**Product**
A wheeled, tethered pipe inspection crawler robot with a camera head whose height can be changed. It is sold from a catalogue to sewer survey contractors and municipal works.

**Why**
Crews need to record joints, cracks and side connections without sending anyone into the pipe. Our buyers work in larger sewers, where a camera near the floor gives a distorted view.

**What it must do**
- Hold the lens on the pipe's axis from DN 600 to DN 900, adjusted from the console in under 60 s over the full range.
- Look square at any point of the wall, at least 90° off the axis, and follow a joint once round within 15 s.
- Light the pipe itself, and show the tether when backing.
- Drive at 25 m/min. Pull 100 N of tether drag on the level, and 30 N on short 25° slopes.
- Clear 50 mm of debris under the body.
- Carry a 0.5 kg accessory on the head.

**Limits**
- With the camera at its lowest and the tether plugged in: 950 × 400 × 370 mm.
- At most 32 kg, for two people to lift.
- Goes down the access shaft on a rope.
- With the camera at its lowest, survives someone leaning on the upper part with 500 N.

**Environment**
- Sewage, silt and grit; IP68 to 10 m of water; −10 to 50 °C.

**Must work with**
- Our reel and console: 110 V DC, 250 W rated, RS-485 and one balanced video pair.
- Its 120 m tether: 8 mm thick, 12-pole plug with an M24 × 1.5 coupling.
- Recovery by tether or by a rope at the tail, 1,500 N each.

**Making it**
- 200 a year, in a precision machine shop.
- This volume carries no moulds or casting tools.
- Fitters assemble with hand tools and a small press.

**Design reasoning**

## What the pipe asks for

In a round pipe the crawler rests on its outer tyre shoulders. With these about 166 mm from the centre plane and 4.5 mm up, the pipe's axis lies √(300² − 166²) + 4.5 = 254 mm above the wheels' ground line in DN 600, and 423 mm in DN 900. The lens must cover both.

I load the structure with 28.6 kg, or 280 N, although the specified mass is 25 kg. The higher figure is a piece-by-piece estimate, to be weighed. With the accessory, a 25° slope takes 285 × sin 25° = 120 N, plus about 13 N of rolling resistance and 30 N of tether drag: 163 N.

## Three choices that set the layout

| Choice | Taken | Rejected, and why |
|---|---|---|
| Wheel drive | One motor and a row of gears per side | Four 42 mm motors: two abreast take 84 of the body's 90 mm core, and a lifted wheel wastes its motor |
| Camera height | Scissor lift | Swinging parallel arms: 360 mm arms shift the head 124 mm lengthwise. Telescopic column: 68 mm between deck and DN 600 axis against 169 mm of rise means three or more sealed stages |
| Head | Endless roll, then pan | Pan and tilt: both axes must move together to follow a joint; here roll alone does it |

The tyres are 230 × 82 mm on a 280 mm track and a 300 mm wheelbase. Their inner flanks stand 99 mm from the centre plane, so the 165 mm ring light sinks between the front tyres with 16.5 mm to spare on each side.

## Turning four wheels with two motors

The motors lie nose to nose along the body. Each turns a cross shaft through 20:40 bevel gears. From there a row of five 50-tooth, module 1.5 gears spans the wheelbase: 4 × 75 = 300 mm. If one wheel has all the grip, it gets the whole torque. At the 20 N m peak its tooth carries 20 / 0.0375 = 533 N, or 533 / (8 × 1.5 × 0.4) = 111 MPa.

The bevel pinion has its own two bearings and floats on the motor's flat, so the gearbox carries torque only.

With half the weight on one wheel, the axle sees 140 N × 63.5 mm = 8.9 N m at the outer bearing, 27 MPa in its 14.95 mm seal track.

## A lift that starts almost flat

Links of 360 mm between pivots work from 9° to 50°. The head axis runs from 227 to 447 mm, and the yoke moves 124 mm. Both rear pivots are fixed, so the platform rises straight.

The hard point is the bottom. About 8.6 kg, counting half the links and the accessory, needs 8.6 × 9.81 / tan 9° = 533 N at the yoke. Starting at 5° would need 964 N. Gritty slides may raise 533 N to about 950 N, still to be tested.

A Tr12 × 3 screw pulls the yoke. Its 5.2° lead angle is below the friction angle of about 9°, so it should hold without a brake; if grease and shaking make it creep in tests, the motor needs one.

The same leverage works backwards: 500 N from above would put 3,160 N into a drive rated for a 1,500 N peak. A rest block therefore stands 0.3 mm below the right guide plate when the lift is down. That drop is only 0.05 mm at the yoke. The plate's 8 × 8 mm lower rail then sees about 142 MPa as a beam built in at both ends of its slot; 6061-T6 yields at about 240 MPa.

The lower feet run in slots with a lip above only. These are open past both ends of the stroke, so silt can leave.

## What each axis needs and gets

| Axis | Needed | Available |
|---|---|---|
| Wheels | 163 N on the slope, plus seal drag | 2 × 10 N m / 0.115 m = 174 N, from 5.8 N m motors geared 2:1 |
| Lift | 533 N clean, about 950 N gritty | 1,200 N rated. This takes 1,200 × 5.25 mm × tan 14° = 1.6 N m; current limiting holds the 3 N m motor to about 2.5. In a jam that pulls 1,900 N, so the limit must drop to 1.9 N m to respect the 1,500 N peak |
| Roll | 0.5 kg × 9.81 × 79 mm = 0.39 N m with the accessory's centre 40 mm ahead of the bezel, plus seal drag | 1 N m rated, 0.4 × 53/18 = 1.18 at the gear |
| Pan | 0.39 N m, plus O-ring drag still to be tested | 0.5 N m rated, 0.4 × 62/18 = 1.38 at the gear |

## Keeping ten metres of water out

Axles, lift spindle and roll spindle each have two lip seals back to back: one faces the water, the other the gas fill. Pan trunnions use O-rings. Chassis and upper housing are filled with dry nitrogen at 1.1 bar over the air, against about 1 bar of water at 10 m. Filled at 20 °C, they drop to about 0.96 bar at 0 °C. Pressure sensors show a leak; the seals keep the water out.

## Pieces, materials and processes

At 200 a year the mechanical pieces are all cut from stock.

| Pieces | Material | Process and its demand |
|---|---|---|
| Chassis, housings, lids, side and guide plates, yoke, brackets, fork, lens block | 6061-T6 | Milled, anodised; pocket corners carry cutter radii |
| Axle housings, hubs, rims, neck, ring housing | 6061-T6 | Turned, then drilled or milled; fits that must align share a chucking |
| Axles, lift and roll spindles | 420 stainless | Turned; seal tracks induction-hardened and ground |
| Yoke rod | 420 stainless | Turned, hardened, ground centreless |
| Links, front cover, magnet arm | 304 stainless | Laser-cut flat; link holes reamed |
| Pivots, lift shafts, trunnions | 316 stainless | Turned; the pan trunnion's gear is hobbed |
| Wheel gears, cross shafts, head pinions | 42CrMo4 | Turned; gears hobbed |
| Roll gear, pan idlers | Brass C360 | Turned, hobbed |
| Feet | Phosphor bronze | Turned, flats milled |
| Sliders, pivot bushes | Acetal | Milled, turned |
| Ring cover | Polycarbonate | Routed |
| Circuit boards | FR4 | Etched, then fitted with components |

Bought parts include tyres, gear motors, bevel gears, lead screw, bearings, seals, slip ring, cameras, lamps, converter and connectors.

## Wires across moving joints

The tether plugs into the tail at a 20° upward slope. A converter under the lid makes 24 V. A coiled lead bridges chassis and upper housing. Ring and neck leads run through a sealed conduit. A twelve-way slip ring allows endless roll, and the camera's plug enters through a hollow pan trunnion.

## Building and servicing

Motor units go into the chassis first, then the gears and the side plates with their axles. Drive board, tail and lid follow. The upper housing is built complete with its lift drive, neck and ring light before the links go on. The head plugs onto the roll spindle and is held by two set screws. Axle seals change from outside with the wheel off, roll seals with the head off.

## Check against the brief

- **Lens centred, DN 600 to 900:** met up to 20° of slope; 254 to 423 mm needed, 227 to 447 available. Steeper, it drives with the lift down and the lens 27 to 196 mm low, which has to be put to the buyer.
- **Height change under 60 s:** met; 124 mm at 3 mm/s takes 41 s.
- **View:** met; pan 110° each way against 90°, one roll turn in 12 s against 15.
- **Light and rear view:** 120 ring lamps, four head lamps and a rear camera are fitted; picture quality to be tested.
- **25 m/min:** met; 44 rpm gives 32 m/min. With 100 N of drag, 25 m/min takes 114 N × 0.417 m/s = 48 W at the tyres, about half of the full-load 174 N × 0.53 m/s = 92 W. At the same efficiency the motors then take 48 / 92 × 216 = 113 W, within the 144 W cap named below; to be measured.
- **Tether drag on the level:** the drive is sufficient, with 174 − 14 = 160 N against 100. Grip needs a friction coefficient of 100 / 280 = 0.36; to be tested on slime.
- **25° slope:** the rated thrust is only 11 N above the need, and seal drag may use that up. Grip needs a friction coefficient near 0.6, doubtful on slime; to be tested. Too much seal drag calls for slower gearboxes, and slip, here or on the level, for tyres with more grip.
- **Debris clearance:** met, 60 mm against 50.
- **0.5 kg accessory:** to be tested; the head's drives can turn it if the pan axis's O-ring drag stays below 0.11 N m; otherwise the pan drive must be uprated. It is screwed to four M3 threads in the bezel, 24 mm apart across and 40 mm in height, which keep window and lamps clear. A foot of up to 48 × 48 mm passes between the fork's cheeks, which stand 50 mm apart; its screws may reach 4 mm into the bezel. With its centre 40 mm ahead, the accessory pulls on a pair of these screws with at most 4.9 N × 40 / 24 = 8 N, and on a pair of the bezel's own with 4.9 N × 44 / 36 = 6 N. Tipping is estimated at 37° with the lift down and 29° with it up, so above 20° the controller drives only with the lift down and brakes gently.
- **Size:** met; about 861 × 362 × 331 mm against 950 × 400 × 370.
- **Mass:** to be weighed; 25 kg specified, 28.6 kg estimated against at most 32.
- **Rope lowering:** missed where the manhole is 600 mm round. Two side eyes and the towing eye take a three-leg sling; level hang to be tested. The crawler is too long to pass a 600 mm round manhole level. There it must hang on end from the towing eye, √(362² + 331²) = 491 mm across; a sling that levels it further down, before the head touches the ground, has to be worked out and tested. The model below doesn't have that sling, and the crawler can't be released without it.
- **500 N from above:** to be tested; only one side is propped, and the lift screw and the ends of the guide slots share the load until the structure has given 0.3 mm. The screw's share has to be worked out; above 1,500 N, the rest must stand closer.
- **IP68, 10 m, −10 to 50 °C:** to be tested, once the heat of converter and motors at 50 °C is worked out.
- **110 V, 250 W:** to be measured. With the wheels at 9 A, or 216 W, lamps and front camera bring the load to about 233 W at 24 V. A moving lift adds 0.85 A × 24 V = 20 W, and 253 W is too much even before converter loss. The controller therefore caps the wheels at 6 A, or 144 W, which costs speed under heavy pull. Then 144 + 17 + 20 = 181 W leaves 69 W for the head's other drives, the boards and the losses in converter and tether. If the console still gives more than 250 / 110 = 2.27 A, the cap is set lower.
- **RS-485, video, tether plug:** both signals and a 12-pole M24 × 1.5 socket are provided; the buyer has to give the pin layout and say if the tether may take our plug.
- **1,500 N recovery:** to be tested; the ratings of plug and eye suffice, but the socket's pull rating is still to come from its supplier. A strain relief of 150 kgf, or 1,470 N, would narrowly miss it, so the tether plug has one of 200 kgf, or 1,960 N, on the same coupling; 89 mm of length are free if the supplier's plug is longer than the 175 mm drawn. A level pull at the plug's end loads each upper tail screw with about 950 N, or 1,230 N if the plug is 89 mm longer, against about 3,000 N at which an A2-50 M5 yields. The towing eye is rated 230 kg. Proof pull to be tested.
- **200 a year, no moulds or castings:** met; made pieces are cut from stock.
- **Hand tools and small press:** not shown; the forces of the press fits have to be worked out.

Still open: the lead screw has wipers but no room for a bellows, so its wear in grit is to be tested, and shorted motor windings stand in for a friction brake; they only resist motion, so holding on a slope is to be tested. If the crawler creeps, it needs holding brakes and a longer motor bay.

design.py (build123d, millimetres) builds the pieces and their assembly, and ends with product, the parts list, where each made piece names the folder of its shop programs. Its other words: bodies: what moves as one, the first standing still; joins: how the copies of a body hold; joints: a tree, each at 0 in the pose drawn; loops: pins that close a linkage; couples: gears, screws, belts and cables; rolls: how it runs on the floor; cables: drawn only; order: each copy with the way it comes from, and how far; show: about six seconds of the product at work; along: threaded on before the wire is fixed; yearly: how many are made in a year; spec: the ratings, loads, sizes and flows of such a product; drives: what moves each axis; tools: tool points with their payload; tolerances: datums, sizes and fits that matter, by piece. Part 1 of 4:

FILE: design.py
"""Four-wheel sewer inspection crawler with a scissor lift, a ring light and a roll-and-pan camera head. Forward is -y, left is +x."""

import math
from functools import cache

from build123d import *


LEFT, RIGHT, BACK, FRONT, UP, DOWN = (1, 0, 0), (-1, 0, 0), (0, 1, 0), (0, -1, 0), (0, 0, 1), (0, 0, -1)
SIDES = (1, -1)

# Threads: pitch, tap drill, clearance hole
METRIC = {2: (0.4, 1.6, 2.4), 2.5: (0.45, 2.05, 2.9), 3: (0.5, 2.5, 3.4), 4: (0.7, 3.3, 4.5), 5: (0.8, 4.2, 5.5), 8: (1.25, 6.8, 9),
          10: (1, 9, 11), 12: (1.5, 10.5, 13), 16: (1, 15, 17), 24: (1.5, 22.5, 25)}
M10_COARSE = (1.5, 8.5, 11)
DRILL_POINT = 140
FACE_GROOVE = {2: (2.7, 1.5), 1.5: (2.1, 1.15)}  # width and depth for each O-ring cord
RING_GROOVE_W, RING_GROOVE_DEEP = 2, 1.15  # radial grooves for 1.5 cord
THIN_GROOVE = (1.3, 0.75)  # the same for 1 cord
SHAFT_CLIP = {8: (7.6, 0.8, 3.2, 1.5), 15: (14.3, 1, 3.6, 2.2)}  # DIN 471: groove, thickness, lug, back
SNAP_RING, SNAP_GROOVE_W = (16.4, 1.2, 1.75), 1.3  # lugless snap ring SW 17: groove, thickness, width
KEY, SHAFT_KEYWAY, HUB_KEYWAY = 5, 3, 2.3  # DIN 6885: width, and depth in the shaft and in the hub
B6002, B6900, B6903, B6805, B6803, B6800 = (15, 32, 9), (10, 22, 6), (17, 30, 7), (25, 37, 7), (17, 26, 5), (10, 19, 5)  # ball bearings
AXLE_SEAL, ROLL_SEAL = (15, 26, 7), (25, 40, 7)  # DIN 3760 lip seals, in pairs back to back: one lip faces the water, one the gas fill
SEAL_TRACK = 14.95  # within the h11 of DIN 3760, and a bearing slips over it
DOWEL_D, DOWEL_DEEP = 4, 6
SLIP, PRESS = 0.03, 0.03  # taken off, or added to, a shaft
TIGHT = 0.02  # taken off a hole that holds a bought pin or ring
K5 = 0.01  # added to a ground bearing seat
D_PLAY = 0.05  # all round a motor's shaft in a pinion that has bearings of its own

# Wheels; stations along an axle count from the crawler's centre plane
TYRE_D, TYRE_W, TREAD_PITCHES, TREAD_DEEP = 230, 82, 50, 3
BEAD_GRIP = 1  # the split rim squeezes each bead by so much
WHEELBASE, TRACK = 300, 280
AXLE_Z, WHEEL_X = TYRE_D / 2, TRACK / 2
RIM_D, BEAD_D, BARREL_BORE = 120, 102, 94  # 4 inch bead seat
RIM_HALF, RIM_LIP, RIM_WEB = 39, 5, 4
SPOKES, SPOKE_W, SPOKE_CORNER, RIM_BOSS_D, RIM_BOSS_H = 10, 4.6, 4.2, 35, 11
RIM_BOLTS, RIM_BOLT_R, RIM_PILOT_D, RIM_PILOT_H = 5, 37, 30, 3
HUB_D, HUB_X, HUB_FLANGE_D, HUB_FLANGE_T = 60, 74, 88, 10
HUB_SKIRT_D, HUB_SKIRT_L, HUB_KEY_X, HUB_KEY_L, HUB_POCKET_DEEP = 54, 27, 113, 20, 31
HUB_L = WHEEL_X - RIM_WEB - HUB_X

# Chassis; heights count from the axles
HALF_L, CORE_X, BELLY, CORE_TOP = 198, 45, -55, 65
PLATE_T, LID_T = 8, 6
SIDE_X, DECK = CORE_X + PLATE_T, CORE_TOP + LID_T
BAY_X, BAY_Y, BAY_FLOOR, BAY_R = 26, 185, -51, 10.5  # motor bay
WEB_Y, WEB_X, WEB_TOP, BEVEL_ROOM_D, BOARD_BAY_X = 16, 6.5, 38, 66, 29
GEAR_WALL_X, GEAR_ROOM_R, CLIP_ROOM_D, CLIP_ROOM_DEEP = 32, 40.5, 68, 3
SEAL_LAND = 3.2  # from a room's edge to the middle of its cord
SCREW_PITCH, SIDE_SCREW_Z, LID_SCREW_X = 61, 48.5, 39
SCREW_ROW = [k * SCREW_PITCH for k in range(-3, 4)]
SIDE_SCREWS = [(y, k * SIDE_SCREW_Z) for k in SIDES for y in SCREW_ROW]
LID_SCREWS = [(s * LID_SCREW_X, y) for s in SIDES for y in SCREW_ROW]
PLATE_POCKETS, PLATE_POCKET_DEEP = ((-102, 28, 36), (-40, 44, 72), (40, 44, 72), (102, 28, 72)), 5  # y, length and height
SLING_AT, SLING_THREAD, SLING_SEAL_R = (-108, 30), 13, 7  # with the towing eye, two eyes take a sling that lowers the crawler level
LID_POCKET, LID_POCKET_Y, LID_POCKET_DEEP = (54, 246), -37, 4
PANEL_X, PANEL_FRONT, PANEL_BACK, PANEL_H = 30, -166, 190, 2.5
PURGE_AT = (13, -109)  # this screw lets the air out while the chassis is flushed with nitrogen
COVER_T, COVER_SCREWS = 2, [(s * 29, -10) for s in SIDES]
SHIELD_X, SHIELD_T, SHIELD_SHOULDER, SHIELD_CHIN, SHIELD_EDGE = 49, 5, 13, -5, 1.5
SHIELD_WINDOW, SHIELD_WINDOW_Z, SHIELD_FLOOR = (54, 22), 54, 2
SHIELD_SCREWS = [(x, SHIELD_WINDOW_Z) for x in (-19, 0, 19)]
REST_X, REST_W, REST_T, REST_H, REST_FOOT_T, REST_FOOT_L = -41.5, 21, 9, 32, 8, 22
REST_SCREW = (-LID_SCREW_X, -SCREW_PITCH)
REST_PIN_STEP = 10
REST_Y = REST_SCREW[1] - 15

# Tail
TAIL_SLOPE, TAIL_L, TAIL_W, TAIL_TOP, TAIL_BOTTOM = 20, 64, 40, 49, -32
TAIL_FLANGE, TAIL_FLANGE_T, TAIL_SCREWS = (76, 2 * TAIL_TOP), 8, [(s * 31, k * 38) for s in SIDES for k in SIDES]
TAIL_ROOM, TAIL_ROOM_Z, TAIL_ROOM_DEEP, TAIL_WIRE_Z = (22, 58), 5, 24, 27
TAIL_VALVE_Y, TAIL_EYE_ABOVE, TAIL_EYE_THREAD, EARTH_Z, EARTH_LUG_T = 18.5, 39, 17, 10, 1.6
TOOTHED_T, TAIL_BOND_Z, LID_BOND_AT = 0.5, 6, (23.5, 140)  # tail block and lid are bonded to the chassis; all lugs lie on toothed washers on bare metal
SOCKET_M, SOCKET_THREAD, COUPLING_D = 24, 14, 30  # socket and plug bear the pull of the tether
SOCKET_HEX_H, PLUG_L, PLUG_D, TETHER_D = 5, 175, 22, 8
ELBOW_AT, ELBOW_H, LEAD_D, COIL_D, COIL_TURNS = (-12, 104), 13, 5, 30, 5.25
COIL_FOOT, COIL_HEAD = (-27, 166, 210), (-34, 286, 294)
TETHER_WAY = [(-20, 535, 205), (-130, 570, 185)]  # from here it runs on to the reel and its console, a unit of their own

# Wheel drive
MODULE, TEETH, GEAR_W, GEAR_BOSS_D, GEAR_BOSS_H, BACKLASH = 1.5, 50, 8, 24, 2, 0.12
GEAR_PITCH, GEAR_L, GEAR_X = MODULE * TEETH, GEAR_W + 2 * GEAR_BOSS_H, GEAR_WALL_X + 0.5
GEAR_BORE, CROSS_KEY_L, GEAR_HOLES, GEAR_HOLE_D, GEAR_HOLE_R = 15, 25, 6, 19, 22
IDLER_PIN_D, IDLER_PIN_L, IDLER_PIN_DEEP, IDLER_BUSH_D = 10, 22, 5, 14
IDLER_PIN_X = GEAR_WALL_X - IDLER_PIN_DEEP
BEVEL_TEETH, PINION_TEETH, BEVEL_FACE, MOTOR_OFFSET = 40, 20, 10, 4
BEVEL_FRONT, BEVEL_BACK, PINION_BEARINGS, MOTOR_Y = 13, GEAR_X - MOTOR_OFFSET, (34, 44), 57  # from the cones' apex
BRACKET_Y, BRACKET_T, BRACKET_W, BRACKET_SCREW_Z, BRACKET_PIN_Z = 32.5, 17, 47, (-29, 29), (-14, 14)
MOTOR_FLANGE, MOTOR_FLANGE_T, FLANGE_SCREWS = (43, 52), MOTOR_Y - BRACKET_Y - BRACKET_T, [(s * 17, k * 21) for s in SIDES for k in SIDES]
FLANGE_PILOT, FLANGE_HEAD_D = PINION_BEARINGS[1] + B6903[2] + 0.1 - BRACKET_Y - BRACKET_T, 10.5  # the flange is centred on the rear bearing
DRIVE_MOTOR = dict(d=42, gearbox=48, can=64, encoder=12, boss=(25, 2.5), shaft=(10, 22, 1), circle=32, thread=4, holes=4, deep=8)
HOUSING_D, HOUSING_FLANGE_L, HOUSING_NOSE_D, HOUSING_L, HOUSING_PILOT = 62, 19, 40, 46, 3
HOUSING_BOLT_R, HOUSING_SEAL_R, AXLE_COLLAR_D, AXLE_COLLAR_L = 24, 28.25, 20, 13
AXLE_BEARINGS = (SIDE_X - HOUSING_PILOT, SIDE_X - HOUSING_PILOT + B6002[2] + AXLE_COLLAR_L)
AXLE_SEALS = SIDE_X + HOUSING_L - 2 - AXLE_SEAL[2]  # where their backs meet; they are changed from outside, with the wheel off
AXLE_START, AXLE_END = GEAR_X - 2.5, WHEEL_X + RIM_PILOT_H
DRIVE_BOARD, BOARD_T, SPACER_H = (54, 156), 1.6, 5
DRIVE_BOARD_HOLES = [(s * 17, k * (BRACKET_Y + BRACKET_T - 4)) for s in SIDES for k in SIDES]
DRIVE_PLUGS = {"supply": (-17, 71), "tether": (15, 73), "lead": (13, 63), "brake": (-22, 29), "left motor": (19, 28), "right motor": (19, -28),
               "left encoder": (22, 8), "right encoder": (22, -8)}
CONVERTER, CONVERTER_Y, CONVERTER_EAR = (37, 58, 13), 150, 8  # quarter brick
CONVERTER_HOLES = [(s * 13.1, k * 23.6) for s in SIDES for k in SIDES]
BRAKE_RESISTOR, BRAKE_RESISTOR_AT, BRAKE_RESISTOR_HOLE = (16, 21, 5), (14, 108), 5  # TO-247

# Scissor lift
LINK_L, LINK_T, LINK_END_R, LINK_MID_R, LINK_HOLE = 360, 5, 10, 13, 10
LIFT_ANGLE, LIFT_LOW, LIFT_HIGH = 25, 9, 50
PIVOT_Y, PIVOT_Z, PIVOT_D = 186, 61, 8
BUSH_FLANGE_D, BUSH_FLANGE_T, BUSH_L = 15, 1, 4.5
CENTRE_SPIGOT, CENTRE_FLANGE_T = 2.3, 1
INNER_LINK_X = SIDE_X + 0.2 + BUSH_FLANGE_T
OUTER_LINK_X = INNER_LINK_X + LINK_T + CENTRE_FLANGE_T + 0.2 + BUSH_FLANGE_T
SLIDE_Y, SLIDE_FRONT, SLIDE_BACK = (PIVOT_Y - LINK_L * math.cos(math.radians(a)) for a in (LIFT_ANGLE, LIFT_LOW, LIFT_HIGH))
LOWER_Z = AXLE_Z + PIVOT_Z
UPPER_Z = LOWER_Z + LINK_L * math.sin(math.radians(LIFT_ANGLE))
SHOE_L, SHOE_H, SHOE_T, SHOE_OVERRUN, FOOT_NECK_D, STUD_HEAD = 20, 14, 4.5, 7, 10, (14, 2.5)
SLIDER_NOSE, SLIDER_TAIL, SLIDER_H, SLIDER_KEY, SLIDER_FLANGE_H = 12, 28, 12, 4, 18  # the long tail bears the lead screw's tilt
CENTRE_SHAFT_D, UPPER_SHAFT_D, PIVOT_BUSH_D, PIVOT_SLEEVE_D = 14, 12, 16, 20

# Upper housing; heights count from the upper pivots
BOX_X, BOX_FRONT, BOX_BACK, BOX_BOTTOM, BOX_SEAM, BOX_TOP = 58, -112, 196, 42, 65, 96
BOX_WALL, BOX_END_WALL, BOX_SKIN, BOX_EDGE, BOX_LAND = 6, 12, 3, 2, 2.4
BOX_SCREWS = [(s * 52.5, y) for s in SIDES for y in (-106, -8, 92, 156)]
BOX_BOSS_R, BOX_LID_RELIEF = 7.5, 0.5  # the end blocks seat on the housing alone
GUIDE_X, GUIDE_T, GUIDE_BAND, GUIDE_NOSE, GUIDE_HEEL, GUIDE_FRONT, GUIDE_LUG_R = 37, 8, 10, (-14, 18), -9, -198, 13
GUIDE_SCREWS = [(y, z) for y in (45, 166) for z in (18, 34)]
GUIDE_PINS = [(y, 26) for y, _ in GUIDE_SCREWS[::2]]
EAR_AT, EAR_L, EAR_T, EAR_BOTTOM = (-84, 31), 24, 7, 22  # an ear on each side holds the guide plate's front
CARRIER_Y, GUIDE_TOE = -191, -20
CARRIER_SCREWS, CARRIER_PINS = ([(CARRIER_Y, z) for z in pair] for pair in ((-7.5, 1.5), (-15, 9)))
KEEL_X, KEEL_FRONT, KEEL_BACK, KEEL_BOTTOM, KEEL_WALL, KEEL_END_WALL, KEEL_PADS = 28, 24, 174, -5, 3, 8, (30, 18)
GLAND_AT = (-10, 22)
NOSE_L, NOSE_FLAT, NOSE_BOTTOM, NOSE_BROW, NOSE_CORNER, NOSE_SCREW_X = 23, 2, 22, 70, 6, 20
NOTCH_W, NOTCH_L, VALVE_D, VALVE_H = 50, 13, 20, 23
NOSE_LINE_Z, NOSE_LINE = 43.5, (1, 0.5)
REAR_L, REAR_BUMP_X, REAR_BUMP_W, REAR_BUMP_H, REAR_SCREW_X = 14, 16, 22, 3, 40
DUCT_Z, DUCT_D, DUCT_SEAL_R, CONDUIT_D, CONDUIT_BORE, CONDUIT_SEAT, GROMMET_BORE = 54, 12, 8.5, 16, 11, 6, 10  # the plugs of the leads pass
HEAD_BOARD, HEAD_BOARD_Y, HEAD_BOARD_Z = (84, 140), -2, 54
HEAD_BOARD_HOLES = [(s * 36, k * 64) for s in SIDES for k in SIDES]
HEAD_PLUGS = {"lead": (-14, 63), "lift motor": (30, 42), "rear camera": (14, 64), "low switch": (35, -50), "high switch": (35, 14),
              "ring": (24, -64), "roll motor": (-23, -64), "pan motor": (-8, -64), "camera": (8, -64)}

# Lift drive
SCREW_Z, SCREW_D, SCREW_LEAD, SCREW_TIP, JOURNAL_D, JOURNAL_L = 17, 12, 3, -179, 8, 12
LIFT_MOTOR = dict(d=36, gearbox=39.5, can=57, encoder=14, boss=(22, 2.5), shaft=(8, 20, 1), circle=28, thread=3, holes=4, deep=7)
THRUST_D, THRUST_L, THRUST_EAR_X, THRUST_EAR_R, THRUST_EAR_T, THRUST_SEAL_R = 44, 38.5, 30, 6, 6, 19.5
SPINDLE_COLLAR_D, SPINDLE_COLLAR_L, SPINDLE_L, SPINDLE_PIN = 20, 11, 49, 43
BACK_WASHER = (8.4, 24, 2)  # it takes the thrust when the lift is driven down or hangs
SPINDLE_Y = KEEL_FRONT - BACK_WASHER[2] - 0.1
SPINDLE_SOCKET = LIFT_MOTOR["shaft"][1] - KEEL_END_WALL - BACK_WASHER[2] + 0.5
YOKE_FRONT, YOKE_STEP, YOKE_BACK, YOKE_BOTTOM, YOKE_TOP, YOKE_NOSE_TOP = -8, -4, 24, -10, 30, 6.5
NUT_D, NUT_L, NUT_FLANGE, NUT_BOLT_X = 18, 24, (42, 20, 5), 16
ARM_X, ARM_W, ARM_T, ARM_SCREWS, MAGNET_Y, MAGNET = 32.5, 7, 2, (7, 17), 80, (6, 8)
ARM_NOTCH = (17, 13.5)  # in the left pad of the keel
REED_Y, REED = (SLIDE_FRONT + MAGNET_Y, SLIDE_BACK + MAGNET_Y), (20, 7, 5)  # across the magnet's way, at both ends of its travel
REED_X, REED_LEADS_X = ARM_X + 6, ARM_X + 13  # the magnet's pole comes under one blade; the leads rise beside the head board

# Head carrier, ring light and neck; lengths count forward from the carrier's face
HEAD_Y, HEAD_Z = -207, -5
CARRIER_FLANGE, CARRIER_L, CARRIER_BOSS_D, CARRIER_PAD, CREST_W, CREST_TOP = (92, 70), 23, 59, (-15, 18), 22, 75
CARRIER_T, CREST_DUCT = GUIDE_FRONT - HEAD_Y, DUCT_Z - HEAD_Z
CARRIER_ROOM, CARRIER_FLOOR, CREST_HOLE, WIRE_SLOT_W = (52.5, 12.5), 2.5, -10.5, 7
RING_D, RING_BORE, RING_L, RING_CHANNEL, RING_FLOOR, RING_LEDGE_H = 165, 90, 20, (103, 145), 3, 2.5
RING_COVER, RING_COVER_T, RING_COVER_GAP, RING_BOARD = (99, 149), 2.5, 0.5, (103.6, 144.4)
RING_STEP_D, RING_STEP_H = 156, 3
RING_BOLTS = [(s * 39.6, k * 27.7) for s in SIDES for k in SIDES]
LAMP_ROWS, LAMPS_A_ROW = (55.8, 62, 68.2), 40
NECK_D, NECK_L, NECK_FLANGE_D, NECK_FLANGE_L = 62, 74, 74, 12
NECK_ROOM_D, NECK_FLOOR, NECK_PILOT_D, NECK_PILOT_L, NECK_BOLT_R, NECK_SEAL_R = 52, 1, 55, 5, 33.5, 29.75
NECK_BORE, NECK_WELL_D, NECK_WELL_R, NECK_WELL_END = 34, 17, 17.4, 49.5  # four wells: for the motor, for its lead and to lighten

# Roll and pan drives
FINE_MODULE, FINE_BACKLASH, FINE_W = 0.5, 0.05, 3.5
HEAD_PINION, ROLL_TEETH, PAN_IDLER, PAN_TEETH, PAN_IDLER_BORE = 18, 53, 43, 62, 3.05
HEAD_MOTOR = dict(d=16, gearbox=22, can=21, encoder=5, boss=(6, 1), shaft=(3, 9, 0.5), circle=12, thread=2, holes=2, deep=4)
ROLL_CENTRES = FINE_MODULE * (HEAD_PINION + ROLL_TEETH) / 2
MOTOR_WALL, PINION_BUSH, PINION_LIFT = 9, (5, 6, 7), 0.25  # each pinion runs in a bush of its own and floats on its motor's flat
ROLL_PLATE_BOLT_R, ROLL_WIRE_R, ROLL_WIRE_D = 22.3, 19.5, 10
TAIL_GROOVE = NECK_FLOOR - MOTOR_WALL
ROLL_BEARING, TAIL_BEARING, ROLL_GEAR_BOSS, ROLL_GEAR_BORE = 51, TAIL_GROOVE + SNAP_GROOVE_W, 0.5, B6803[0] - 2 * TIGHT
ROLL_TAIL, ROLL_TAIL_D, ROLL_BORE, ROLL_COLLAR = TAIL_GROOVE - ROLL_GEAR_BOSS - FINE_W, 18.5, 11.5, (28, 1.5)
SLIP_RING_D, SLIP_RING_L, STEM_D, STEM_BUSH = 12.5, 20, 5, (12, 2.5)  # the capsule turns with the spindle; soft rubber holds its stem
GAS_HOLE_D = 2  # it lets the gas fill past the slip ring into the head
FORK_AT, FORK_STEP, FORK_SOCKET, FORK_SET, ROLL_NOSE_D = 76, 9, 15, 5, 21  # the smaller nose takes its O-ring past the set screws' holes
HEAD_SOCKET, HEAD_PLUG_D, HEAD_PLUG_L = (14, 14), 10, 8  # the head plugs in as it goes onto the spindle

# Fork; y counts from its back
FORK_X, FORK_Z, FORK_BODY, FORK_SHOULDER, FORK_EDGE = 42, 37.5, 45.5, 35, 6
CHEEK_X, CHEEK_Z, CHEEK_TAPER, CHEEK_TIP_X, FORK_L, CHEEK_FLARE = 28, 25, 116, 23, 145, 54
BROW_Y, BROW_SLOPE, BROW_RECESS = 131, 35, (38, 12, 1.2)
CAP_T, CAP_SCREWS = 3, [(s * 24, -y) for s in SIDES for y in (15, 60, 105)]
PAN_Y, PAN_RANGE, ROLL_ANGLE, PAN_ANGLE = 94, 110, 8, -24
CHEEK_ROOM_X, CHEEK_ROOM_BACK, CHEEK_FLOOR, FORK_WELL, FORK_WELL_Y = 17, 14, 33.5, (32, 23), 30
PAN_IDLERS = [PAN_Y - FINE_MODULE * ((PAN_TEETH + PAN_IDLER) / 2 + k * PAN_IDLER) for k in (0, 1)]
PAN_MOTOR_Y, PAN_MOTOR_Z = PAN_IDLERS[1] - FINE_MODULE * (PAN_IDLER + HEAD_PINION) / 2, CHEEK_FLOOR - MOTOR_WALL
TRUNNION_D, TRUNNION_TIP, TRUNNION_GROOVES, TRUNNION_SET, TRUNNION_FLAT, WIRE_BORE = 10, 15, (16.1, 25.7), 21, 4.3, 5.5
TRUNNION_FLAT_L, TRUNNION_TIP_D, TRUNNION_STEP = 4.2, 9, 18.3  # the smaller tip takes its O-ring past the set screw's hole
STOP_R, STOP_D, STOP_L, STOP_SEAT, STOP_DEEP = 12.3, 2.5, 6, 4.2, 2

# Lens block; y counts from the pan axis
LENS_Z, LENS_FRONT, LENS_BACK, LENS_X, LENS_FACE_X, LENS_BACK_X = 24.7, 35, 26, 45, 24, 33
FLANK_R, DIMPLE_AT, DIMPLE = 80, (-5, 20.5), (3, 2)  # the flanks are crowned; the right facet has a small blind hole
FACET_ANGLE, FACET_L, LAMP_D, LAMP_L, LAMP_Z = 30, 18, 11, 10, 9
BEZEL_T, BEZEL_OPENING, BEZEL_SCREWS = 4, 36, [(s * 18, k * 18) for s in SIDES for k in SIDES]
ACCESSORY_SCREWS = [(s * 12, k * 20) for s in SIDES for k in SIDES]  # threads in the bezel that carry an accessory
WINDOW_D, WINDOW_T, WINDOW_SEAL_R, LENS_BORE = 40, 3, 17.5, 30
LENS_ROOM, LENS_ROOM_L, LENS_ROOM_R = (46, 31), 40, 5.5
BACK_T, BACK_SPIGOT, BACK_SCREWS, CAMERA_BOLT = 4, 4, [(s * 29, k * 20) for s in SIDES for k in SIDES], 19.3


def polar(r, angle):
    return r * math.cos(math.radians(angle)), r * math.sin(math.radians(angle))


def spot(at, way=UP, across=None):
    """A place whose z points the given way."""
    return Location(Plane(at, x_dir=across, z_dir=way))


def outline(*corners):
    """A face within straight edges; a third number at a corner chamfers it, a negative one rounds it."""
    edges, ends = [], []
    for k, corner in enumerate(corners):
        here, cut = Vector(corner[:2]), corner[2] if len(corner) > 2 else 0
        a, b = ((Vector(corners[i % len(corners)][:2]) - here).normalized() for i in (k - 1, k + 1))
        half = math.radians(a.get_angle(b)) / 2
        leg = cut if cut >= 0 else -cut / math.tan(half)
        ends.append((here + a * leg, here + b * leg))
        if cut > 0:
            edges.append(Edge.make_line(*ends[-1]))
        elif cut < 0:
            edges.append(Edge.make_three_point_arc(ends[-1][0], here + (a + b).normalized() * (cut - cut / math.sin(half)), ends[-1][1]))
    edges += [Edge.make_line(p[1], q[0]) for p, q in zip(ends, ends[1:] + ends[:1]) if (p[1] - q[0]).length > 1e-6]
    face = Face(Wire.combine(edges)[0])
    return face if face.normal_at().Z > 0 else -face


def section(*corners):
    """The half section of a turned piece about z, from (diameter, z) corners."""
    return Plane.XZ * outline(*[(d / 2, *rest) for d, *rest in corners])


def oblong(width, height, r, at=(0, 0)):
    return outline(*[(at[0] + s * width / 2, at[1] + k * height / 2, -r) for s, k in ((1, 1), (-1, 1), (-1, -1), (1, -1))])


def disc(r, at=(0, 0)):
    return Face(Wire.make_circle(r, Plane((*at, 0))))


def groove(path, width, depth):
    """The room of a groove along the edge of a face, below its plane."""
    band = Face(path.outer_wire().offset_2d(width / 2), [path.outer_wire().offset_2d(-width / 2)])
    return Solid.extrude(band, (0, 0, -depth))


def ring_groove(d, z, width=RING_GROOVE_W, deep=RING_GROOVE_DEEP):
    """The corners of an O-ring groove in a shaft, from z upward."""
    return (d, z), (d - 2 * deep, z), (d - 2 * deep, z + width), (d, z + width)


def clip_groove(d, z, way=1):
    """The corners of a DIN 471 groove, from z upward, or downward if way is -1."""
    root, thick = SHAFT_CLIP[round(d)][:2]
    return (d, z), (root, z), (root, z + way * (thick + 0.1)), (d, z + way * (thick + 0.1))


def flank(module, teeth, backlash, count=6):
    """An involute flank of 20 degrees as (radius, angle from the tooth's middle), from root to tip."""
    pitch, alpha = module * teeth / 2, math.radians(20)
    base, root, tip = pitch * math.cos(alpha), pitch - 1.25 * module, pitch + module
    half = (math.pi * module / 2 - backlash) / (2 * pitch) + math.tan(alpha) - alpha
    first, last = (math.sqrt((r / base) ** 2 - 1) for r in (max(root, base), tip))
    rolls = [first + (last - first) * k / (count - 1) for k in range(count)]
    return [(root, math.degrees(half))] * (root < base) + [(base * math.hypot(1, t), math.degrees(half - t + math.atan(t))) for t in rolls]


def gear_outline(module, teeth, backlash):
    side, edges = flank(module, teeth, backlash), []
    (root, foot), (tip, land), step = side[0], side[-1], 360 / teeth
    for middle in (k * step for k in range(teeth)):
        for way in SIDES:
            points = [Vector(polar(r, middle + way * a)) for r, a in side]
            edges += [Edge.make_spline(points[-6:])] + ([Edge.make_line(*points[:2])] if len(points) > 6 else [])
        edges.append(Edge.make_three_point_arc(*(polar(tip, middle + a) for a in (-land, 0, land))))
        edges.append(Edge.make_three_point_arc(*(polar(root, middle + a) for a in (foot, step / 2, step - foot))))
    return Face(Wire.combine(edges)[0])


class Bore(BasePartObject):
    """A round hole of (diameter, depth) corners, cut down from the current locations."""

    def __init__(self, *corners):
        face = section((0, 0), *[(d, -depth) for d, depth in corners], *[(0, -corners[-1][1])] * (corners[-1][0] > 0))
        super().__init__(Solid.revolve(face, 360, Axis.Z), mode=Mode.SUBTRACT)


def point(d, depth):
    return (d, depth), (0, depth + d / 2 / math.tan(math.radians(DRILL_POINT / 2)))


def Drilled(d, depth):
    Bore((d, 0), *point(d, depth))


def Reamed(d, depth):
    core = round(d - 0.2, 1)
    Bore((d + 0.6, 0), (d, 0.3), (d, depth), (core, depth), *point(core, depth + 1))


def Seat(d, depth, lead=0.4):
    Bore((d + 2 * lead, 0), (d, lead), (d, depth))


def Tapped(m, depth, through=False, thread=None):
    pitch, core, _ = thread or METRIC[m]
    Bore((m, 0), (m, depth), *(() if through else ((core, depth), *point(core, depth + 3 * pitch))))


def Clearance(m, depth):
    Bore((METRIC[m][2], 0), (METRIC[m][2], depth))


def Countersunk(m, depth):
    Bore((2.24 * m, 0), (METRIC[m][2], (2.24 * m - METRIC[m][2]) / 2), (METRIC[m][2], depth))


def Counterbored(m, head, depth):
    Bore((2 * m, 0), (2 * m, head), (METRIC[m][2], head), (METRIC[m][2], depth))


class SealGroove(BasePartObject):
    """The groove for an O-ring cord that follows the edge of a face, cut down from the current locations."""

    def __init__(self, path, cord):
        super().__init__(groove(path, *FACE_GROOVE[cord]), mode=Mode.SUBTRACT)


def motor_holes(motor, turn=45):
    return [polar(motor["circle"] / 2, turn + k * 360 / motor["holes"]) for k in range(motor["holes"])]


def side_plane(x, s=1):
    """A plane across x, with y to the right and z up when seen from the left; on the right side it is turned half round z."""
    return Plane((s * x, 0, 0), x_dir=(0, s, 0), z_dir=(s, 0, 0))


def front_plane(y):
    return Plane((0, y, 0), x_dir=LEFT, z_dir=FRONT)


def back_plane(y):
    return Plane((0, y, 0), x_dir=RIGHT, z_dir=BACK)


def on(plane, points):
    return [Location(plane) * Pos(*p) for p in points]


# Outlines that a room, its groove and its cord share
def gear_room(by=0):
    return oblong(WHEELBASE + 2 * (GEAR_ROOM_R + by), 2 * (GEAR_ROOM_R + by), GEAR_ROOM_R + by)


def board_bay(by=0):
    return oblong(2 * (BOARD_BAY_X + by), 2 * (BAY_Y + 1 + by), BAY_R + by)


def tail_room(by=0):
    return oblong(TAIL_ROOM[0] + 2 * by, TAIL_ROOM[1] + 2 * by, 6.5 + by, (0, TAIL_ROOM_Z))


def lens_room(by=0):
    return oblong(LENS_ROOM[0] + 2 * by, LENS_ROOM[1] + 2 * by, LENS_ROOM_R + by)


def cheek_room(by=0):
    x, front, back = CHEEK_ROOM_X + by, -PAN_Y - CHEEK_ROOM_X - by, by - CHEEK_ROOM_BACK
    return outline((x, back, -8 - by), (-x, back, -8 - by), (-x, front, -x), (x, front, -x))


def box_room(by=0):
    """The upper housing's room, which steps in round the bosses of its screws."""
    x, boss, r = BOX_X - BOX_WALL + by, BOX_SCREWS[0][0] - BOX_BOSS_R + by, 8.5
    side = [(x, BOX_FRONT + BOX_END_WALL - by, -r - by)]
    for _, y in BOX_SCREWS[1:4]:
        half, ramp = BOX_BOSS_R - by * math.tan(math.pi / 8), x - boss
        side += [(x, y - half - ramp, -r - by), (boss, y - half, by - r), (boss, y + half, by - r), (x, y + half + ramp, -r - by)]
    side += [(x, BOX_BACK - BOX_END_WALL + by, -r - by)]
    return outline(*side, *[(-a, b, c) for a, b, c in reversed(side)])


# Chassis and wheel drive
HOUSING_BOLTS = [polar(HOUSING_BOLT_R, 45 + 90 * k) for k in range(4)]
AXLES, IDLERS = [(k * WHEELBASE / 2, 0) for k in SIDES], [(k * GEAR_PITCH, 0) for k in SIDES]
EARTH_SPOT = spot((0, HALF_L, EARTH_Z), BACK, DOWN)


def make_chassis():
    with BuildPart() as chassis:
        extrude(side_plane(-CORE_X) * oblong(2 * HALF_L, CORE_TOP - BELLY, 0, (0, (CORE_TOP + BELLY) / 2)), 2 * CORE_X)
        top = Plane.XY.offset(CORE_TOP)
        extrude(top * board_bay(), WEB_TOP - CORE_TOP, mode=Mode.SUBTRACT)
        for k in SIDES:
            extrude(top * oblong(2 * BAY_X, BAY_Y - WEB_Y, BAY_R, (0, k * (BAY_Y + WEB_Y) / 2)), BAY_FLOOR - CORE_TOP, mode=Mode.SUBTRACT)
        with Locations(top):
            SealGroove(board_bay(SEAL_LAND), 2)
        with Locations(*on(top, LID_SCREWS)):
            Tapped(4, 8)
        for s in SIDES:
            face, wall = side_plane(CORE_X, s), side_plane(GEAR_WALL_X, s)
            extrude(face * gear_room(), GEAR_WALL_X - CORE_X, mode=Mode.SUBTRACT)
            with Locations(face):
                SealGroove(gear_room(SEAL_LAND), 2)
            with Locations(*on(face, SIDE_SCREWS)):
                Tapped(4, 9.5)
            with Locations(wall):
                Bore((BEVEL_ROOM_D, 0), (BEVEL_ROOM_D, GEAR_WALL_X - WEB_X))
            with Locations(side_plane(WEB_X, s)):
                Seat(B6900[1], B6900[2])
                Bore((B6900[1] - 4, 0), (B6900[1] - 4, WEB_X))
            with Locations(*on(wall, IDLERS)):
                Seat(IDLER_PIN_D - TIGHT, IDLER_PIN_DEEP)
                Bore((6, 0), (6, GEAR_WALL_X - BAY_X))
            with Locations(*on(wall, AXLES)):
                Bore((CLIP_ROOM_D, 0), (CLIP_ROOM_D, CLIP_ROOM_DEEP))
            with Locations(*on(wall, [(BRACKET_Y + BRACKET_T / 2, z) for z in BRACKET_SCREW_Z])):
                Countersunk(4, GEAR_WALL_X - BAY_X)
            with Locations(*on(wall, [(BRACKET_Y + BRACKET_T / 2, z) for z in BRACKET_PIN_Z])):
                Bore((DOWEL_D + SLIP, 0), (DOWEL_D + SLIP, GEAR_WALL_X - BAY_X))
        with Locations(*on(front_plane(-HALF_L), SHIELD_SCREWS + COVER_SCREWS), EARTH_SPOT):
            Tapped(4, 7.5)
        with Locations(*on(back_plane(HALF_L), TAIL_SCREWS)):
            Tapped(5, 10)
        with Locations(*on(back_plane(HALF_L), [(0, TAIL_WIRE_Z)])):
            Seat(12, HALF_L - BAY_Y)
    return chassis.part


def make_side_plate_left():
    slot_l, slot_y = SLIDE_BACK - SLIDE_FRONT + SHOE_L + 2 * SHOE_OVERRUN, (SLIDE_BACK + SLIDE_FRONT) / 2
    floor, lip = PIVOT_Z - SHOE_H / 2 - 0.15, PIVOT_Z + FOOT_NECK_D / 2 + 0.25
    with BuildPart() as plate:
        extrude(side_plane(0) * oblong(2 * HALF_L, DECK - BELLY, 0, (0, (DECK + BELLY) / 2)), PLATE_T)
        chamfer(plate.edges().group_by(Axis.X)[-1], 1)
        outside, inside = side_plane(PLATE_T), side_plane(0, -1)
        with Locations(*on(outside, SIDE_SCREWS)):
            Countersunk(4, PLATE_T)
        with Locations(*on(outside, AXLES)):
            Seat(HOUSING_NOSE_D, HOUSING_PILOT + 0.1)
            Bore((AXLE_SEAL[1], 0), (AXLE_SEAL[1], PLATE_T))
            SealGroove(disc(HOUSING_SEAL_R), 1.5)
        with Locations(*on(inside, [(y + a, b) for y, _ in AXLES for a, b in HOUSING_BOLTS])):
            Countersunk(4, PLATE_T)
        with Locations(inside):
            Seat(B6900[1], B6900[2] + 0.1)
            Bore((17, 0), (17, B6900[2] + 0.6))
        with Locations(*on(inside, IDLERS)):
            Seat(IDLER_PIN_D + SLIP, IDLER_PIN_X + IDLER_PIN_L + 0.3 - CORE_X)
        with Locations(*on(inside, [(-PIVOT_Y, PIVOT_Z)])):
            head, deep = STUD_HEAD[0] + 0.5, STUD_HEAD[1] + 0.2
            Bore((head, 0), (head, deep), (PIVOT_D + 0.8, deep), (PIVOT_D, deep + 0.4), (PIVOT_D, PLATE_T))
        with Locations(*on(outside, [SLING_AT])):
            Tapped(8, PLATE_T, through=True)
            SealGroove(disc(SLING_SEAL_R), 1.5)
        for y, length, height in PLATE_POCKETS:
            extrude(side_plane(0) * oblong(length, height, 8.5, (y, 0)), PLATE_POCKET_DEEP, mode=Mode.SUBTRACT)
        # The slot for the lift's foot has a lip above only and is open past both ends of the stroke, so that silt is pushed out and hosed out
        extrude(side_plane(0) * oblong(slot_l, 2 * (PIVOT_Z - floor), 4.5, (slot_y, PIVOT_Z)), SHOE_T, mode=Mode.SUBTRACT)
        extrude(side_plane(0) * oblong(slot_l, lip - floor, 4.5, (slot_y, (lip + floor) / 2)), PLATE_T, mode=Mode.SUBTRACT)
    return plate.part


def make_side_plate_right():
    with BuildPart() as plate:
        add(make_side_plate_left())
        mirror(about=Plane.YZ, mode=Mode.REPLACE)
    return plate.part


def make_lid():
    with BuildPart() as lid:
        extrude(oblong(2 * CORE_X - 0.4, 2 * HALF_L, 0), LID_T)
        extrude(Plane.XY.offset(LID_T) * oblong(2 * PANEL_X, PANEL_BACK - PANEL_FRONT, 5, (0, (PANEL_BACK + PANEL_FRONT) / 2)), PANEL_H)
        chamfer(lid.edges().group_by(Axis.Z)[-1], 2)
        extrude(oblong(*LID_POCKET, BAY_R, (0, LID_POCKET_Y)), LID_POCKET_DEEP, mode=Mode.SUBTRACT)
        with Locations(*on(Plane.XY.offset(LID_T), [p for p in LID_SCREWS if p != REST_SCREW])):
            Countersunk(4, LID_T)
        with Locations((*REST_SCREW, LID_T)):
            Clearance(4, LID_T)
        with Locations((REST_SCREW[0], REST_SCREW[1] - REST_PIN_STEP, LID_T)):
            Bore((3 - TIGHT, 0), (3 - TIGHT, LID_T))
        with Locations((*ELBOW_AT, LID_T + PANEL_H)):
            Tapped(12, LID_T + PANEL_H, through=True)
        with Locations((*PURGE_AT, LID_T + PANEL_H)):
            Tapped(4, LID_T + PANEL_H, through=True)
        with Locations(*[spot((x, CONVERTER_Y + y, 0), DOWN) for x, y in CONVERTER_HOLES], spot((*BRAKE_RESISTOR_AT, 0), DOWN), spot((*LID_BOND_AT, 0), DOWN)):
            Tapped(3, 5.3)
    return lid.part


def make_rest_block():
    """It props the guide plate if the lowered lift is knocked from above."""
    screw = (REST_SCREW[0] - REST_X, REST_SCREW[1] - REST_Y)
    with BuildPart() as block:
        profile = outline((0, 0), (REST_FOOT_L, 0), (REST_FOOT_L, REST_FOOT_T), (REST_T, REST_FOOT_T), (REST_T, REST_H), (0, REST_H))
        extrude(side_plane(-REST_W / 2) * profile, REST_W)
        extrude(front_plane(0) * oblong(7, 18, 3.5, (-2, 19)), -REST_T, mode=Mode.SUBTRACT)
        with Locations((*screw, REST_FOOT_T)):
            Clearance(4, REST_FOOT_T)
        with Locations(spot((screw[0], screw[1] - REST_PIN_STEP, 0), DOWN)):
            Drilled(3.1, 5)
    return block.part


def make_front_cover():
    with BuildPart() as cover:
        extrude(oblong(2 * SIDE_X, DECK - BELLY, 2, (0, (DECK + BELLY) / 2)), COVER_T)
        with Locations(*on(Plane.XY.offset(COVER_T), SHIELD_SCREWS + COVER_SCREWS)):
            Clearance(4, COVER_T)
    return cover.part


def make_front_bracket():
    with BuildPart() as shield:
        with BuildSketch():
            with BuildLine():
                Polyline((-SHIELD_X, SHIELD_SHOULDER), (-SHIELD_X, DECK - 1), (SHIELD_X, DECK - 1), (SHIELD_X, SHIELD_SHOULDER))
                ThreePointArc((SHIELD_X, SHIELD_SHOULDER), (0, SHIELD_CHIN), (-SHIELD_X, SHIELD_SHOULDER))
            make_face()
        extrude(amount=SHIELD_T)
        fillet(shield.edges().filter_by(Axis.Z), 3)
        chamfer(shield.edges().group_by(Axis.Z)[-1], SHIELD_EDGE)
        extrude(Plane.XY.offset(SHIELD_FLOOR) * oblong(*SHIELD_WINDOW, 3.5, (0, SHIELD_WINDOW_Z)), SHIELD_T, mode=Mode.SUBTRACT)
        with Locations(*on(Plane.XY.offset(SHIELD_FLOOR), SHIELD_SCREWS)):
            Clearance(4, SHIELD_FLOOR)
    return shield.part


TAIL_WAY = (0, *polar(1, TAIL_SLOPE))
EYE_SPOT = spot((0, TAIL_L, 0), TAIL_WAY, RIGHT) * Pos(0, TAIL_EYE_ABOVE)
TAIL_BOND_SPOT = spot((0, TAIL_ROOM_DEEP, TAIL_BOND_Z), FRONT, UP)


def make_tail_block():
    lean = math.tan(math.radians(TAIL_SLOPE))
    with BuildPart() as tail:
        extrude(back_plane(0) * oblong(*TAIL_FLANGE, 5), TAIL_FLANGE_T)
        body = outline((0, TAIL_BOTTOM), (TAIL_L - TAIL_BOTTOM * lean, TAIL_BOTTOM), (TAIL_L - TAIL_TOP * lean, TAIL_TOP), (0, TAIL_TOP))
        extrude(side_plane(-TAIL_W / 2) * body, TAIL_W)
        extrude(front_plane(0) * tail_room(), -TAIL_ROOM_DEEP, mode=Mode.SUBTRACT)
        with Locations(front_plane(0)):
            SealGroove(tail_room(SEAL_LAND), 2)
        with Locations(*on(back_plane(TAIL_FLANGE_T), TAIL_SCREWS)):
            Clearance(5, TAIL_FLANGE_T)
        with Locations(spot((0, TAIL_L, 0), TAIL_WAY)):
            Tapped(SOCKET_M, SOCKET_THREAD + 2.5)
            Drilled(12, 46)
        with Locations(TAIL_BOND_SPOT):
            Tapped(3, 5.3)
        with Locations(spot((TAIL_W / 2, TAIL_VALVE_Y, TAIL_ROOM_Z), LEFT)):
            Tapped(10, TAIL_W / 2, through=True)
        with Locations(EYE_SPOT):
            Tapped(10, TAIL_EYE_THREAD + 2.5, thread=M10_COARSE)
    return tail.part


def make_motor_bracket():
    """It carries the bevel pinion's bearings; x counts from their axis, and the motor's flange seats on z = 0."""
    wall, seat = BAY_X - MOTOR_OFFSET, BRACKET_Y + BRACKET_T - PINION_BEARINGS[0]
    with BuildPart() as bracket:
        extrude(oblong(BRACKET_W, 2 * WEB_TOP, 0, (wall - BRACKET_W / 2, 0)), BRACKET_T)
        with Locations(spot((0, 0, 0), DOWN)):
            Seat(B6903[1], seat)
            Bore((B6903[1] - 3, 0), (B6903[1] - 3, BRACKET_T))
        with Locations(*[spot((*p, 0), DOWN) for p in FLANGE_SCREWS]):
            Tapped(4, 10)
        with Locations(*[spot((wall, z, BRACKET_T / 2), LEFT) for z in BRACKET_SCREW_Z]):
            Tapped(4, 11.5)
        with Locations(*[spot((wall, z, BRACKET_T / 2), LEFT) for z in BRACKET_PIN_Z]):
            Reamed(DOWEL_D - TIGHT, DOWEL_DEEP)
        with Locations(*[spot((x - MOTOR_OFFSET, WEB_TOP, BRACKET_Y + BRACKET_T - y), BACK) for x, y in DRIVE_BOARD_HOLES[::2]]):
            Tapped(3, 6.5)
    return bracket.part


def make_motor_flange():
    """The motor seats on z = 0; its screws lie under the bearing."""
    with BuildPart() as flange:
        extrude(oblong(*MOTOR_FLANGE, 3), MOTOR_FLANGE_T)
        top = Plane.XY.offset(MOTOR_FLANGE_T)
        with Locations(top):
            Bore((B6903[1], 0), (B6903[1], FLANGE_PILOT))
        with Locations(spot((0, 0, 0), DOWN)):
            Seat(DRIVE_MOTOR["boss"][0] + 0.05, MOTOR_FLANGE_T)
        with Locations(*on(top, motor_holes(DRIVE_MOTOR))):
            Bore((FLANGE_HEAD_D, 0), (FLANGE_HEAD_D, FLANGE_PILOT + 0.2))
        with Locations(*on(top.offset(-FLANGE_PILOT - 0.2), motor_holes(DRIVE_MOTOR))):
            Countersunk(4, MOTOR_FLANGE_T)
        with Locations(*on(top, FLANGE_SCREWS)):
            Clearance(4, MOTOR_FLANGE_T)
    return flange.part


def spur_gear(bore):
    with BuildPart() as gear:
        extrude(Plane.XY.offset(GEAR_BOSS_H) * gear_outline(MODULE, TEETH, BACKLASH), GEAR_W, dir=UP)
        extrude(disc(GEAR_BOSS_D / 2), GEAR_L)
        with Locations((0, 0, GEAR_L)):
            Bore((bore + 0.8, 0), (bore, 0.4), (bore, GEAR_L - 0.4), (bore + 0.8, GEAR_L))
        with PolarLocations(GEAR_HOLE_R, GEAR_HOLES, 30):
            Cylinder(GEAR_HOLE_D / 2, 2 * GEAR_L, mode=Mode.SUBTRACT)
    return gear.part


def hub_keyway(bore):
    reach = bore / 2 + HUB_KEYWAY
    return oblong(reach, KEY, 0, (reach / 2, 0))


def shaft_keyway(d, length, z):
    return Solid.extrude(side_plane(d / 2) * oblong(KEY, length, KEY / 2, (0, z)), (-SHAFT_KEYWAY, 0, 0))


def make_drive_gear():
    with BuildPart() as gear:
        add(spur_gear(GEAR_BORE))
        extrude(hub_keyway(GEAR_BORE), GEAR_L, mode=Mode.SUBTRACT)
    return gear.part


def make_idler_gear():
    return spur_gear(IDLER_BUSH_D)


CROSS_KEY_X = GEAR_X + GEAR_L - 0.8 - CROSS_KEY_L / 2  # one key runs through bevel wheel and gear


def make_cross_shaft():
    """z counts from the crawler's centre plane."""
    journal, seat, collar = B6900[0] + K5, GEAR_BORE - SLIP, MOTOR_OFFSET + BEVEL_FRONT
    start, end = WEB_X - B6900[2], CORE_X + B6900[2]
    with BuildPart() as shaft:
        revolve(section((0, start), (journal, start, 0.4), (journal, WEB_X), (13, WEB_X), (13, WEB_X + 1.5), (19, WEB_X + 4.5), (19, collar), (seat, collar),
                        (seat, GEAR_X + GEAR_L - 0.2, 0.2), (journal, GEAR_X + GEAR_L - 0.2), (journal, end, 0.4), (0, end)), Axis.Z)
        add(shaft_keyway(GEAR_BORE, CROSS_KEY_L, CROSS_KEY_X), mode=Mode.SUBTRACT)
    return shaft.part


def make_axle():
    """z counts from the crawler's centre plane. The gear's keyway is open to the end, for a square-ended key as long as the hub."""
    d, seat, collar = B6002[0] + K5, GEAR_BORE - SLIP, AXLE_BEARINGS[0] + B6002[2]
    track, hub = AXLE_BEARINGS[1] + B6002[2], HUB_X + HUB_SKIRT_L
    with BuildPart() as axle:
        revolve(section((0, AXLE_START), (seat, AXLE_START, 0.3), *clip_groove(seat, GEAR_X, -1)[::-1], (seat, AXLE_BEARINGS[0] - 1), (d, AXLE_BEARINGS[0]), (d, collar),
                        (AXLE_COLLAR_D, collar, 0.3), (AXLE_COLLAR_D, AXLE_BEARINGS[1], 0.3), (d, AXLE_BEARINGS[1]), (d, track), (SEAL_TRACK, track + 0.5),
                        (SEAL_TRACK, hub - 1), (seat, hub), (seat, AXLE_END, 1), (0, AXLE_END)), Axis.Z)
        add(shaft_keyway(GEAR_BORE, 2 * GEAR_L + KEY, GEAR_X), mode=Mode.SUBTRACT)
        add(shaft_keyway(B6002[0], HUB_KEY_L, HUB_KEY_X), mode=Mode.SUBTRACT)
        with Locations((0, 0, AXLE_END)):
            Tapped(8, 15)
    return axle.part


def make_axle_housing():
    shoulder, seals = AXLE_BEARINGS[1] + B6002[2] + 0.1 - SIDE_X, AXLE_SEALS - AXLE_SEAL[2] - SIDE_X
    pilot = HOUSING_NOSE_D - SLIP
    with BuildPart() as housing:
        revolve(section((B6002[1], -HOUSING_PILOT, 0.4), (pilot, -HOUSING_PILOT, 0.5), (pilot, 0), (HOUSING_D, 0, 0.3), (HOUSING_D, HOUSING_FLANGE_L, 2),
                        (HOUSING_NOSE_D, HOUSING_FLANGE_L), (HOUSING_NOSE_D, HOUSING_L, 1), (AXLE_SEAL[1], HOUSING_L, 0.8), (AXLE_SEAL[1], seals),
                        (AXLE_SEAL[1] - 3, seals), (AXLE_SEAL[1] - 3, shoulder, 0.8), (B6002[1], shoulder)), Axis.Z)
        with Locations(*[spot((*p, 0), DOWN) for p in HOUSING_BOLTS]):
            Tapped(4, 9.5)
    return housing.part


RIM_BOLT_AT = [polar(RIM_BOLT_R, 180 / SPOKES + k * 360 / RIM_BOLTS) for k in range(RIM_BOLTS)]

def make_hub():
    end, flange, pilot = HUB_L + RIM_WEB + RIM_PILOT_H - 0.3, HUB_L - HUB_FLANGE_T, RIM_PILOT_D - 2 * SLIP
    with BuildPart() as hub:
        revolve(section((HUB_SKIRT_D, 0, 0.5), (HUB_D, 0, 1.5), (HUB_D, flange, -2), (HUB_FLANGE_D, flange, 1), (HUB_FLANGE_D, HUB_L, 0.5), (pilot, HUB_L),
                        (pilot, end, 0.6), (B6002[0], end), (B6002[0], HUB_SKIRT_L, 0.6), (HUB_SKIRT_D, HUB_SKIRT_L)), Axis.Z)
        extrude(hub_keyway(B6002[0]), end, mode=Mode.SUBTRACT)
        with BuildSketch(Plane.XY.offset(HUB_L)):
            Circle(HUB_SKIRT_D / 2)
            Circle(RIM_PILOT_D / 2 + 0.5, mode=Mode.SUBTRACT)
        extrude(amount=-HUB_POCKET_DEEP, mode=Mode.SUBTRACT)
        with Locations(*on(Plane.XY.offset(HUB_L), RIM_BOLT_AT)):
            Tapped(5, HUB_FLANGE_T, through=True)
    return hub.part


def bead_seat():
    """The outside of a rim half, from the split to its lip."""
    return (BEAD_D, 0, 0.8), (BEAD_D, RIM_HALF - RIM_LIP), (RIM_D, RIM_HALF - RIM_LIP, -1), (RIM_D, RIM_HALF, -2)


def make_inner_rim():
    with BuildPart() as rim:
        revolve(section((RIM_PILOT_D, 0), *bead_seat(), (BARREL_BORE + 4, RIM_HALF, -3), (BARREL_BORE + 4, RIM_WEB, -2), (RIM_PILOT_D, RIM_WEB, 0.5)), Axis.Z)
        with Locations(*on(Plane.XY.offset(RIM_WEB), RIM_BOLT_AT)):
            Clearance(5, RIM_WEB)
    return rim.part


def make_outer_rim():
    with BuildPart() as rim:
        revolve(section((9, RIM_PILOT_H), (RIM_PILOT_D, RIM_PILOT_H), (RIM_PILOT_D, 0, 0.5), *bead_seat(), (BEAD_D, RIM_HALF, -2), (0.78 * BEAD_D, 0.5 * RIM_HALF, -30),
                        (RIM_BOSS_D, RIM_BOSS_H), (9, RIM_BOSS_H)), Axis.Z)
        with BuildSketch(Plane.XY.offset(RIM_WEB)) as pockets:
            Circle(BARREL_BORE / 2)
            with PolarLocations(0, SPOKES // 2):
                Rectangle(RIM_D, SPOKE_W, mode=Mode.SUBTRACT)
            fillet(pockets.vertices(), SPOKE_CORNER)
        extrude(amount=RIM_HALF, mode=Mode.SUBTRACT)
        with Locations(*on(Plane.XY.offset(RIM_WEB), RIM_BOLT_AT)):
            Clearance(5, RIM_WEB)
    return rim.part


def make_drive_board():
    with BuildPart() as board:
        extrude(oblong(*DRIVE_BOARD, 3), BOARD_T)
        with Locations(*DRIVE_BOARD_HOLES):
            Cylinder(1.6, 2 * BOARD_T, mode=Mode.SUBTRACT)
    return board.part


# Scissor lift
def make_link():
    with BuildPart() as link:
        with BuildSketch():
            lean = math.degrees(math.asin((LINK_MID_R - LINK_END_R) / (LINK_L / 2)))
            (a, b), (c, d) = polar(LINK_END_R, 90 - lean), polar(LINK_MID_R, 90 - lean)
            Polygon(*[(s * x, k * y) for s, k, way in ((1, 1, 1), (-1, 1, -1), (-1, -1, 1), (1, -1, -1)) for x, y in ((LINK_L / 2 + a, b), (c, d))[::way]], align=None)
            with Locations((-LINK_L / 2, 0), (LINK_L / 2, 0)):
                Circle(LINK_END_R)
            with GridLocations(LINK_L / 2, 0, 3, 1):
                Circle(LINK_HOLE / 2, mode=Mode.SUBTRACT)
        extrude(amount=LINK_T)
    return link.part


JOURNAL = PIVOT_D - SLIP
INNER_CLIP_X, OUTER_CLIP_X = INNER_LINK_X + LINK_T + 0.15, OUTER_LINK_X + LINK_T + 0.15
OUTER_SHOULDER_X = OUTER_LINK_X - BUSH_FLANGE_T - 0.1


def journal_end(clip):
    """A pivot's journal from its circlip groove to the axis."""
    return *clip_groove(JOURNAL, clip), (JOURNAL, clip + 2.2, 0.4), (0, clip + 2.2)


def both_ways(*half):
    """The section of a shaft that is alike at both ends."""
    return section(*[(d, -z, *cut) for d, z, *cut in reversed(half)], *half)


def make_lower_pivot():
    (head, high), seat = STUD_HEAD, PIVOT_D + PRESS
    with BuildPart() as stud:
        revolve(section((0, 0.2), (head, 0.2, 0.3), (head, high + 0.2), (seat, high + 0.2), (seat, PLATE_T - 0.5), (JOURNAL, PLATE_T), *journal_end(INNER_CLIP_X - CORE_X)), Axis.Z)
    return stud.part


def make_foot():
    with BuildPart() as foot:
        revolve(section((0, 0.1), (SHOE_L, 0.1, 0.3), (SHOE_L, SHOE_T - 0.1, 0.3), (FOOT_NECK_D, SHOE_T - 0.1), (FOOT_NECK_D, OUTER_SHOULDER_X - CORE_X),
                        (JOURNAL, OUTER_SHOULDER_X - CORE_X), *journal_end(OUTER_CLIP_X - CORE_X)), Axis.Z)
        extrude(oblong(2 * SHOE_L, SHOE_H, 0), 2 * SHOE_L, mode=Mode.INTERSECT)
    return foot.part


def make_centre_shaft():
    end = INNER_LINK_X + CENTRE_SPIGOT
    with BuildPart() as shaft:
        revolve(both_ways((CENTRE_SHAFT_D, INNER_LINK_X, 0.3), (LINK_HOLE - SLIP, INNER_LINK_X), (LINK_HOLE - SLIP, end, 0.3), (0, end)), Axis.Z)
        with Locations((0, 0, end), spot((0, 0, -end), DOWN)):
            Tapped(5, 11)
    return shaft.part


def make_centre_sleeve():
    """A screw through it clamps the inner link, at z = 0, to the centre shaft; the outer link turns on it"""
    end = OUTER_CLIP_X - INNER_LINK_X - LINK_T
    with BuildPart() as sleeve:
        revolve(section((5.2, -CENTRE_SPIGOT), (LINK_HOLE - SLIP, -CENTRE_SPIGOT, 0.3), (LINK_HOLE - SLIP, 0), (CENTRE_SHAFT_D, 0), (CENTRE_SHAFT_D, CENTRE_FLANGE_T),
                        (JOURNAL, CENTRE_FLANGE_T), (JOURNAL, end, 0.3), (5.2, end)), Axis.Z)
    return sleeve.part


def make_yoke_rod():
    with BuildPart() as rod:
        revolve(both_ways(*journal_end(INNER_CLIP_X)), Axis.Z)
    return rod.part


def make_upper_shaft():
    end = OUTER_LINK_X + LINK_T - 0.3
    with BuildPart() as shaft:
        revolve(both_ways((UPPER_SHAFT_D - 2 * SLIP, OUTER_LINK_X), (LINK_HOLE - SLIP, OUTER_LINK_X), (LINK_HOLE - SLIP, end, 0.4), (0, end)), Axis.Z)
        with Locations((0, 0, end), spot((0, 0, -end), DOWN)):
            Tapped(5, 11)
    return shaft.part


def make_pivot_bush():
    seat, end = PIVOT_BUSH_D + 2 * PRESS, OUTER_LINK_X - 0.2 - GUIDE_X - GUIDE_T
    with BuildPart() as bush:
        revolve(section((UPPER_SHAFT_D + 0.1, -GUIDE_T), (seat, -GUIDE_T, 0.5), (seat, 0), (PIVOT_SLEEVE_D, 0), (PIVOT_SLEEVE_D, end, 1), (UPPER_SHAFT_D + 0.1, end, 0.4)), Axis.Z)
    return bush.part


def make_slider():
    """z = 0 lies against the guide plate's outer face."""
    length, middle = SLIDER_NOSE + SLIDER_TAIL, ((SLIDER_TAIL - SLIDER_NOSE) / 2, 0)
    thick = INNER_LINK_X - BUSH_FLANGE_T - GUIDE_X - GUIDE_T - 0.2
    with BuildPart() as slider:
        extrude(oblong(length, SLIDER_FLANGE_H, 6, middle), thick)
        extrude(oblong(length, SLIDER_H - 0.2, 4.5, middle), -GUIDE_T - 0.1 - SLIDER_KEY)
        with Locations((0, 0, thick)):
            Seat(PIVOT_D, 30)
    return slider.part
